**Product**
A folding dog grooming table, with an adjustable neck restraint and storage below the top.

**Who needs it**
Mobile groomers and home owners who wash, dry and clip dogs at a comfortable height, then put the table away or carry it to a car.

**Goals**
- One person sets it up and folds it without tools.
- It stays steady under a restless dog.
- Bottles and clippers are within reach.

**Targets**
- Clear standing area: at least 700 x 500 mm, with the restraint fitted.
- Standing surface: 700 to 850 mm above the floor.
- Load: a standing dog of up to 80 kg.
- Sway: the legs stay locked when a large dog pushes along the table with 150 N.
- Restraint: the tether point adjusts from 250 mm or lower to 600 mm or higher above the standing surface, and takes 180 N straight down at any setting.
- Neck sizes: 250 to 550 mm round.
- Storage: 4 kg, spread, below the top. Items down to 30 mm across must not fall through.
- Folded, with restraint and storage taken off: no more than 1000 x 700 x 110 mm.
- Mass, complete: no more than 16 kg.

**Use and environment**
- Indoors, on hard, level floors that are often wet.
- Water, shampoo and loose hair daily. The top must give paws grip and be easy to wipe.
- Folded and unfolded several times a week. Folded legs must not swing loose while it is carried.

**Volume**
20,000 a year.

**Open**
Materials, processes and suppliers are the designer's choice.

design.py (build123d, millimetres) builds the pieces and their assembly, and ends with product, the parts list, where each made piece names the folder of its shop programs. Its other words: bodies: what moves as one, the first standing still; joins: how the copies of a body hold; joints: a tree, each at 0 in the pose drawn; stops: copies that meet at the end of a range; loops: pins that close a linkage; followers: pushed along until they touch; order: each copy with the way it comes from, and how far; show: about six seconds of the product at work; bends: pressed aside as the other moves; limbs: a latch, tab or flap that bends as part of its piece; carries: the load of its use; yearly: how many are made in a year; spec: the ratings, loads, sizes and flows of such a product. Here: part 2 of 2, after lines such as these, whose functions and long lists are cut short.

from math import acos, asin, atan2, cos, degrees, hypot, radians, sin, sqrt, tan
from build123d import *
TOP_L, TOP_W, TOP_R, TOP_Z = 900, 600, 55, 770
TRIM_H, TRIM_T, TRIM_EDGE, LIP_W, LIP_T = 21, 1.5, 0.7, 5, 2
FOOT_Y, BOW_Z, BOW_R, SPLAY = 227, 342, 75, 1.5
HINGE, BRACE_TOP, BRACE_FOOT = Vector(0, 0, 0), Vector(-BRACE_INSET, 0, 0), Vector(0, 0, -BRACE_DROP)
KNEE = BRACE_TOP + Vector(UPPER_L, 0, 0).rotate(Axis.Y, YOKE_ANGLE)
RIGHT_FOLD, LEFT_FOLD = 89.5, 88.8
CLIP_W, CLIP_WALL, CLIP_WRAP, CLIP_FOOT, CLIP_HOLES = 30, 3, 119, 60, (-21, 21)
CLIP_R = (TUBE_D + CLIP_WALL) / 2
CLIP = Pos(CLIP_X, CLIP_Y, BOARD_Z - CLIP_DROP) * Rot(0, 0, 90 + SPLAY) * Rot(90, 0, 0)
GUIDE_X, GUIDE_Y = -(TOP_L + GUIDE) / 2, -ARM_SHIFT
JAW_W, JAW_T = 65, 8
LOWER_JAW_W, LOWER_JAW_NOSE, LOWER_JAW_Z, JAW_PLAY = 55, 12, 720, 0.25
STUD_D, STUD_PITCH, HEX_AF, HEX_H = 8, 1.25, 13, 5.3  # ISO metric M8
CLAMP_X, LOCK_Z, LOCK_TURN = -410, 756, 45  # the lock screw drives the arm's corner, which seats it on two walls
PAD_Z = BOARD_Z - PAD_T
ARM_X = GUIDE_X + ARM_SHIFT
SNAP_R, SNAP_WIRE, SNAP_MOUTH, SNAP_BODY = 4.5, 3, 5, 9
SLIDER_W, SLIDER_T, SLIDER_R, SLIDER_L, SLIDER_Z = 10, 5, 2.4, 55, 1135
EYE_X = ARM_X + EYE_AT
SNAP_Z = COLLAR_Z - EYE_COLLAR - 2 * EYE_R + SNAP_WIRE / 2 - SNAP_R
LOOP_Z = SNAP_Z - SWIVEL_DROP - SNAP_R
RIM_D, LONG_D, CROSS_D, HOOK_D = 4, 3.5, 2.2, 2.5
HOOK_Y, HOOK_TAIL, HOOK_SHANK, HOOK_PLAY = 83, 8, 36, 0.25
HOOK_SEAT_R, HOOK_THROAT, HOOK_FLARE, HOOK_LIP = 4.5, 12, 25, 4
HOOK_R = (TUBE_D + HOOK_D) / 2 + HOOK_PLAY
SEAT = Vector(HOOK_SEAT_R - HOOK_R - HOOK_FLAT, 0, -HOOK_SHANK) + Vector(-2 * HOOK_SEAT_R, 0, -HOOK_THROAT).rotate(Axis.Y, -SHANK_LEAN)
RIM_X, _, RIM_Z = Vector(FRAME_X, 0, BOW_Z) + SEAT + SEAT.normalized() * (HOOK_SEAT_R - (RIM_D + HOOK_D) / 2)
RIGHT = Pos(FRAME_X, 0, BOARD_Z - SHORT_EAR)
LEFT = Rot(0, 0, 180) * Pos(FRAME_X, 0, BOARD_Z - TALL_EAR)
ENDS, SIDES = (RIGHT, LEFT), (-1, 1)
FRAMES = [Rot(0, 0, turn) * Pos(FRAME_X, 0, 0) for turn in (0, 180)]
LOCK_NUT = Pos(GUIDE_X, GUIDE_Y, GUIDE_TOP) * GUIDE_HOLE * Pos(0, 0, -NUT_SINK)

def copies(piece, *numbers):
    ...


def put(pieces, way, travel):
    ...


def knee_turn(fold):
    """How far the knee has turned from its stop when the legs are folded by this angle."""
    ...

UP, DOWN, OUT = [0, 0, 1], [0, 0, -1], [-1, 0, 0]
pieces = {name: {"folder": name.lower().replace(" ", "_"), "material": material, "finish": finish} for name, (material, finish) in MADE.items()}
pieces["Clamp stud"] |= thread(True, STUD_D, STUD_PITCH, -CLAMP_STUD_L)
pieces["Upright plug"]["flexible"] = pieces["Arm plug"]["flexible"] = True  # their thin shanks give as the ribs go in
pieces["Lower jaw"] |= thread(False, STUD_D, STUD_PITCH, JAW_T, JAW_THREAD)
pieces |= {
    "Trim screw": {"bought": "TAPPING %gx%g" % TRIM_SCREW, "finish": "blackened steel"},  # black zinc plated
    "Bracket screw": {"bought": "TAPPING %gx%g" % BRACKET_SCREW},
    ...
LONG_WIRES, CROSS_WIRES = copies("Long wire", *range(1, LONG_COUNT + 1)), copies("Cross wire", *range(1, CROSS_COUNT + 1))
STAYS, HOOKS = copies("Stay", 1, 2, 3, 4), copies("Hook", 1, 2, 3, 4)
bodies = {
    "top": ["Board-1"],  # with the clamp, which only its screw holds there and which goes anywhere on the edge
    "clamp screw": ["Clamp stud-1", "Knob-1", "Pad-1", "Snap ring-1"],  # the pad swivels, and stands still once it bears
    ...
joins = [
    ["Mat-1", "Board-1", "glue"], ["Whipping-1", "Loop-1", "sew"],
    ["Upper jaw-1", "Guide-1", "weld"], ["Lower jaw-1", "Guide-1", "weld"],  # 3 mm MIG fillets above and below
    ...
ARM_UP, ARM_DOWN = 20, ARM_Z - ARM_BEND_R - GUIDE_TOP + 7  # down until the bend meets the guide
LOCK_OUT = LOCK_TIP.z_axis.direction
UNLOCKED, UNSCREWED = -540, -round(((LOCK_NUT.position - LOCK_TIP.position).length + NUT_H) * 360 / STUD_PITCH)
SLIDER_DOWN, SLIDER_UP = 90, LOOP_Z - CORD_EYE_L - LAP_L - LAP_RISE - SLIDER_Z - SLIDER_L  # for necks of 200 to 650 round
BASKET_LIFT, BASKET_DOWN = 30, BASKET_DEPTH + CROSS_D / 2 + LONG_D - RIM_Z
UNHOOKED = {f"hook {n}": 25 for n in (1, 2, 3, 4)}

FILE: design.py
joints = [
    {"name": "clamp screw", "type": "screw", "on": "top", "moves": "clamp screw", "at": [CLAMP_X, GUIDE_Y, LOWER_JAW_Z], "axis": UP,
     "pitch": STUD_PITCH, "range": [(LOWER_JAW_Z + JAW_T - PAD_Z) * 360 / STUD_PITCH, 0]},  # from a gap of 35 until it meets the board
    {"name": "lock screw", "type": "screw", "on": "top", "moves": "lock screw", "at": LOCK_NUT.position, "axis": -LOCK_OUT,
     "pitch": STUD_PITCH, "range": [UNSCREWED, 0], "comes_out": True},
    {"name": "arm", "type": "slide", "on": "top", "moves": "arm", "at": [ARM_X, 0, LOCK_Z], "axis": UP, "range": [-ARM_DOWN, ARM_UP],
     "comes_out": True, "after": {"lock screw": UNLOCKED, "loop": 90},  # the cord goes slack on the mat and need not be swung aside
     "holds_by": ["Lock stud-1", "Arm-1"]},
    {"name": "basket", "type": "slide", "on": "top", "moves": "basket", "at": [0, 0, RIM_Z], "axis": UP, "range": [BASKET_DOWN, BASKET_LIFT],
     "loose": True, "after": UNHOOKED},  # it hangs in the hooks; a hand lifts it out and sets it down
    {"name": "gate", "type": "slide", "on": "arm", "moves": "gate", "at": [EYE_X, -SNAP_R, SNAP_Z - SNAP_MOUTH], "axis": DOWN, "range": [0, SNAP_MOUTH],
     "holds_by": ["Snap gate-1", "Snap hook-1"]},  # the snap's own spring shuts it
    {"name": "loop", "type": "hinge", "on": "arm", "moves": "loop", "at": [EYE_X, 0, LOOP_Z], "axis": [0, -1, 0],
     "slack": True},  # the cord is limp and swings every way
    {"name": "slider", "type": "slide", "on": "loop", "moves": "slider", "at": [EYE_X, 0, SLIDER_Z], "axis": UP, "range": [-SLIDER_DOWN, SLIDER_UP],
     "holds_by": ["Slider-1", "Loop-1"]},  # going down it draws the spread strands into its bore
]
limbs = [{"name": f"clip jaw {n}", "of": "Leg clip-1", "box": [[min(s * 4, s * 20), -20, -CLIP_W], [max(s * 4, s * 20), 20, CLIP_W]],
          "at": (CLIP * Pos(s * 4, CLIP_R)).position, "axis": CLIP.z_axis.direction * s, "range": [0, 6]} for n, s in enumerate(SIDES, 1)]
followers = [{"joint": limb["name"], "between": ["Leg clip-1", "Bow-2"], "toward": -1} for limb in limbs]
FOLDED = {"right": knee_turn(RIGHT_FOLD), "left": knee_turn(LEFT_FOLD)}
stops = [
    {"joint": "arm", "at": -ARM_DOWN, "between": ["Arm-1", "Guide-1"]},
    {"joint": "clamp screw", "at": 0, "between": ["Pad-1", "Board-1"]},
    {"joint": "lock screw", "at": 0, "between": ["Lock stud-1", "Arm-1"]},
    {"joint": "left knee", "at": FOLDED["left"], "between": ["Short upright-1", "Bow-1"]},
]
loops = []
order = [
    {"put": ["Board-1"]}, put(["Mat-1"], UP, 10), put(["Trim-1"], UP, 30),
    *[put(copies("Trim screw", *numbers), way, 30)
      for numbers, way in (((1, 2, 3), [0, -1, 0]), ((4, 5, 6), [0, 1, 0]), ((7, 8, 11, 12), OUT), ((9, 10), [1, 0, 0]))],
]

# Each end is a four-bar linkage of top, legs, links and yoke, worked at its knee.
for e, name, end, post, angle in ((1, "right", RIGHT, "Long upright", "Short bracket"), (2, "left", LEFT, "Short upright", "Tall bracket")):
    pair, axis, links = (2 * e - 1, 2 * e), [0, 3 - 2 * e, 0], [f"Link-{e}", f"Mirrored link-{e}"]
    hinge, brace_top, knee, brace_foot = [(end * Pos(at)).position for at in (HINGE, BRACE_TOP, KNEE, BRACE_FOOT)]
    bodies[f"{name} legs"] = [f"Bow-{e}"]
    bodies[f"{name} yoke"] = [f"Yoke-{e}", *copies("Yoke mark", *pair)]
    bodies[f"{name} links"] = [*links]
    joints += [
        {"name": f"{name} legs", "type": "hinge", "on": "top", "moves": f"{name} legs", "at": hinge, "axis": axis, "lifted": True},
        {"name": f"{name} yoke", "type": "hinge", "on": "top", "moves": f"{name} yoke", "at": brace_top, "axis": axis, "lifted": True},
        {"name": f"{name} knee", "type": "hinge", "on": f"{name} yoke", "moves": f"{name} links", "at": knee, "axis": axis, "lifted": True,
         "range": [0, FOLDED[name]], "holds_by": [links[0], f"Yoke-{e}"],
         "after": {"basket": BASKET_DOWN, **UNHOOKED} | ({"right knee": FOLDED["right"]} if e == 2 else {})},
    ]
    loops.append({"between": [f"{name} links", f"{name} legs"], "at": brace_foot, "axis": axis})
    stops += [{"joint": f"{name} knee", "at": 0, "between": [strip, f"Yoke-{e}"]} for strip in links]
    brace = [{"put": [f"Yoke-{e}"]}]
    legs = [{"put": [f"Bow-{e}"]}, put(copies(post, 1, 2), UP, 20), put(copies("Upright plug", *pair), UP, 15),
            put(copies("Foot washer", *pair), DOWN, 5), put(copies("Foot", *pair), DOWN, 30),
            {"group": f"{name} brace", "steps": brace}, put([f"@{name} brace"], [-axis[1], 0, 0], 60)]
    for k, (n, s, strip) in enumerate(zip(pair, SIDES, links), 1):
        out, inward = [0, s * axis[1], 0], [0, -s * axis[1], 0]
        bodies[f"{name} legs"] += [f"{post}-{k}", f"Upright plug-{n}", f"Foot-{n}", f"Foot washer-{n}",
                                   f"Long rivet-{n + 4}", f"Nylon washer-{n + 4}", f"Rivet washer-{n + 4}"]
        bodies[f"{name} links"] += [f"Short rivet-{n + 4}", f"Nylon washer-{n + 12}", f"Rivet washer-{n + 12}"]
        joins += [[f"{post}-{k}", f"Bow-{e}", "weld"], [f"Upright plug-{n}", f"{post}-{k}", "press"], [f"Foot-{n}", f"Bow-{e}", "press"],
                  [f"Yoke mark-{n}", f"Yoke-{e}", "glue"]]
        joints.append({"name": f"hook {n}", "type": "hinge", "on": f"{name} legs", "moves": f"hook {n}", "slack": True,
                       "at": [hinge.X, out[1] * HOOK_Y, BOW_Z], "axis": [0, -axis[1], 0]})  # taken off with the basket before folding
        limbs.append({"name": f"hook lip {n}", "of": f"Hook-{n}", "box": [[-3 * HOOK_R, -HOOK_D, -2 * HOOK_SHANK], [SEAT.X, HOOK_D, 0]],
                      "at": (FRAMES[e - 1] * Pos(SEAT) * Pos(0, s * HOOK_Y, BOW_Z - HOOK_SEAT_R)).position, "axis": [0, -axis[1], 0], "range": [0, 1]})
        followers.append({"joint": f"hook lip {n}", "between": [f"Hook-{n}", "Rim-1"], "toward": -1})
        brace += [put([f"Yoke mark-{n}"], out, 10), put(copies("Nylon washer", n + 12), out, 10), put([strip], out, 10),
                  put(copies("Short rivet", n + 4), out, 15), put(copies("Rivet washer", n + 12), inward, 10),
                  put(copies("Nylon washer", n + 8), inward, 10), put(copies(angle, k + 2), inward, 10),
                  put([f"Short rivet-{n}"], out, 15), put(copies("Rivet washer", n + 8), inward, 10)]
        legs += [put(copies("Nylon washer", n + 4), [axis[1], 0, 0], 30), put(copies("Long rivet", n + 4), out, 40),
                 put(copies("Rivet washer", n + 4), inward, 10), put([f"Nylon washer-{n}"], out, 10), put(copies(angle, k), out, 10),
                 put([f"Long rivet-{n}"], out, 40), put([f"Rivet washer-{n}"], inward, 10)]
    order += [{"group": f"{name} leg set", "steps": legs}, put([f"@{name} leg set"], DOWN, 30),
              put(copies("Bracket screw", *range(12 * e - 11, 12 * e + 1)), DOWN, 20)]

order += [
    put(["Leg clip-1", "Bumper-1"], DOWN, 10), put(copies("Bracket screw", 25, 26, 27), DOWN, 60),
    {"group": "clamp", "steps": [
        {"put": ["Guide-1"]}, put(["Weld nut-1"], LOCK_OUT, 10), put(["Lower jaw-1"], [1, 0, 0], 35), put(["Upper jaw-1"], [1, 0, 0], 35)]},
    {"put": ["@clamp"], "path": [[0, 0, LIP_T + 1], [-100, 0, 0]]},  # over the trim's lip; it is sold with its screws in, backed off
    {"group": "clamp screw", "steps": [{"put": ["Clamp stud-1"]}, put(["Knob-1"], DOWN, 20)]},  # the knobs are moulded on
    {"group": "lock screw", "steps": [{"put": ["Lock stud-1"]}, put(["Knob-2"], LOCK_OUT, 20)]},
    {"group": "pad", "steps": [{"put": ["Pad-1"]}, put(["Snap ring-1"], UP, 10)]},
    put(["@pad"], [0, -1, 0], 60), put(["@clamp screw"], DOWN, 40),  # run home, the spigot spreads the ring and clicks into it
    {"group": "arm", "steps": [
        {"put": ["Arm-1"]}, put(["Rivet nut-1"], DOWN, 20), put(["Arm plug-1"], [1, 0, 0], 15), put(["Arm plug-2"], DOWN, 15),
        {"group": "eye", "steps": [
            {"put": ["Snap hook-1", "Snap gate-1"]},
            {"put": ["Eye bolt-1"], "path": [[0, 0, -3.75], [0, -20, 0]], "aside": {"Snap gate-1": [0, 0, -SNAP_MOUTH]}}]},
        put(["@eye"], DOWN, 20)]},
    put(["@arm"], UP, 110), put(["@lock screw"], LOCK_OUT, 25),
    {"put": ["Loop-1"], "in_place": "threaded"}, {"put": ["Slider-1"], "along": "Loop-1"}, {"put": ["Whipping-1"], "in_place": "wound"},
    {"group": "basket", "steps": [
        {"put": ["Rim-1"]}, put(LONG_WIRES, UP, 40), put(CROSS_WIRES, UP, 40),
        put(copies("Stay", 1, 4), [0, 1, 0], 15), put(copies("Stay", 2, 3), [0, -1, 0], 15)]},
    *[{"put": hooks, "path": [[0, 0, 25], [inward, 0, 30]]} for hooks, inward in ((HOOKS[:2], -30), (HOOKS[2:], 30))],
    {"put": ["@basket"], "path": [[0, 0, 110], [0, -500, 0]]},
]

product = {
    "name": "Folding dog grooming table",
    "yearly": 20000,
    "pieces": pieces, "bodies": bodies, "joins": joins, "joints": joints, "stops": stops, "loops": loops,
    "limbs": limbs, "followers": followers, "bends": [["Loop-1", "Slider-1"]], "order": order,
    "show": [
        {"move": {"lock screw": -270}, "seconds": 0.4}, {"move": {"arm": -150}, "seconds": 0.8},
        {"move": {"lock screw": 0}, "seconds": 0.4}, {"move": {"slider": 120}, "seconds": 0.5},
        {"move": {"basket": BASKET_LIFT}, "seconds": 0.3}, {"move": UNHOOKED, "seconds": 0.3}, {"move": {"basket": BASKET_DOWN}, "seconds": 0.6},
        {"move": {"right knee": FOLDED["right"]}, "seconds": 1.6}, {"move": {"left knee": FOLDED["left"]}, "seconds": 1.6},
    ],
    "carries": [{"on": ["Mat-1"], "newtons": 900}, {"on": ["Loop-1"], "newtons": 200}, {"on": CROSS_WIRES, "newtons": 50}],
    "spec": {"size": [975, TOP_W, 1500], "grams": 15200,
             "work": [{"drive": f"{name} knee", "by": "hand", "out": f"{name} legs", "travel": 88} for name in FOLDED]},
}
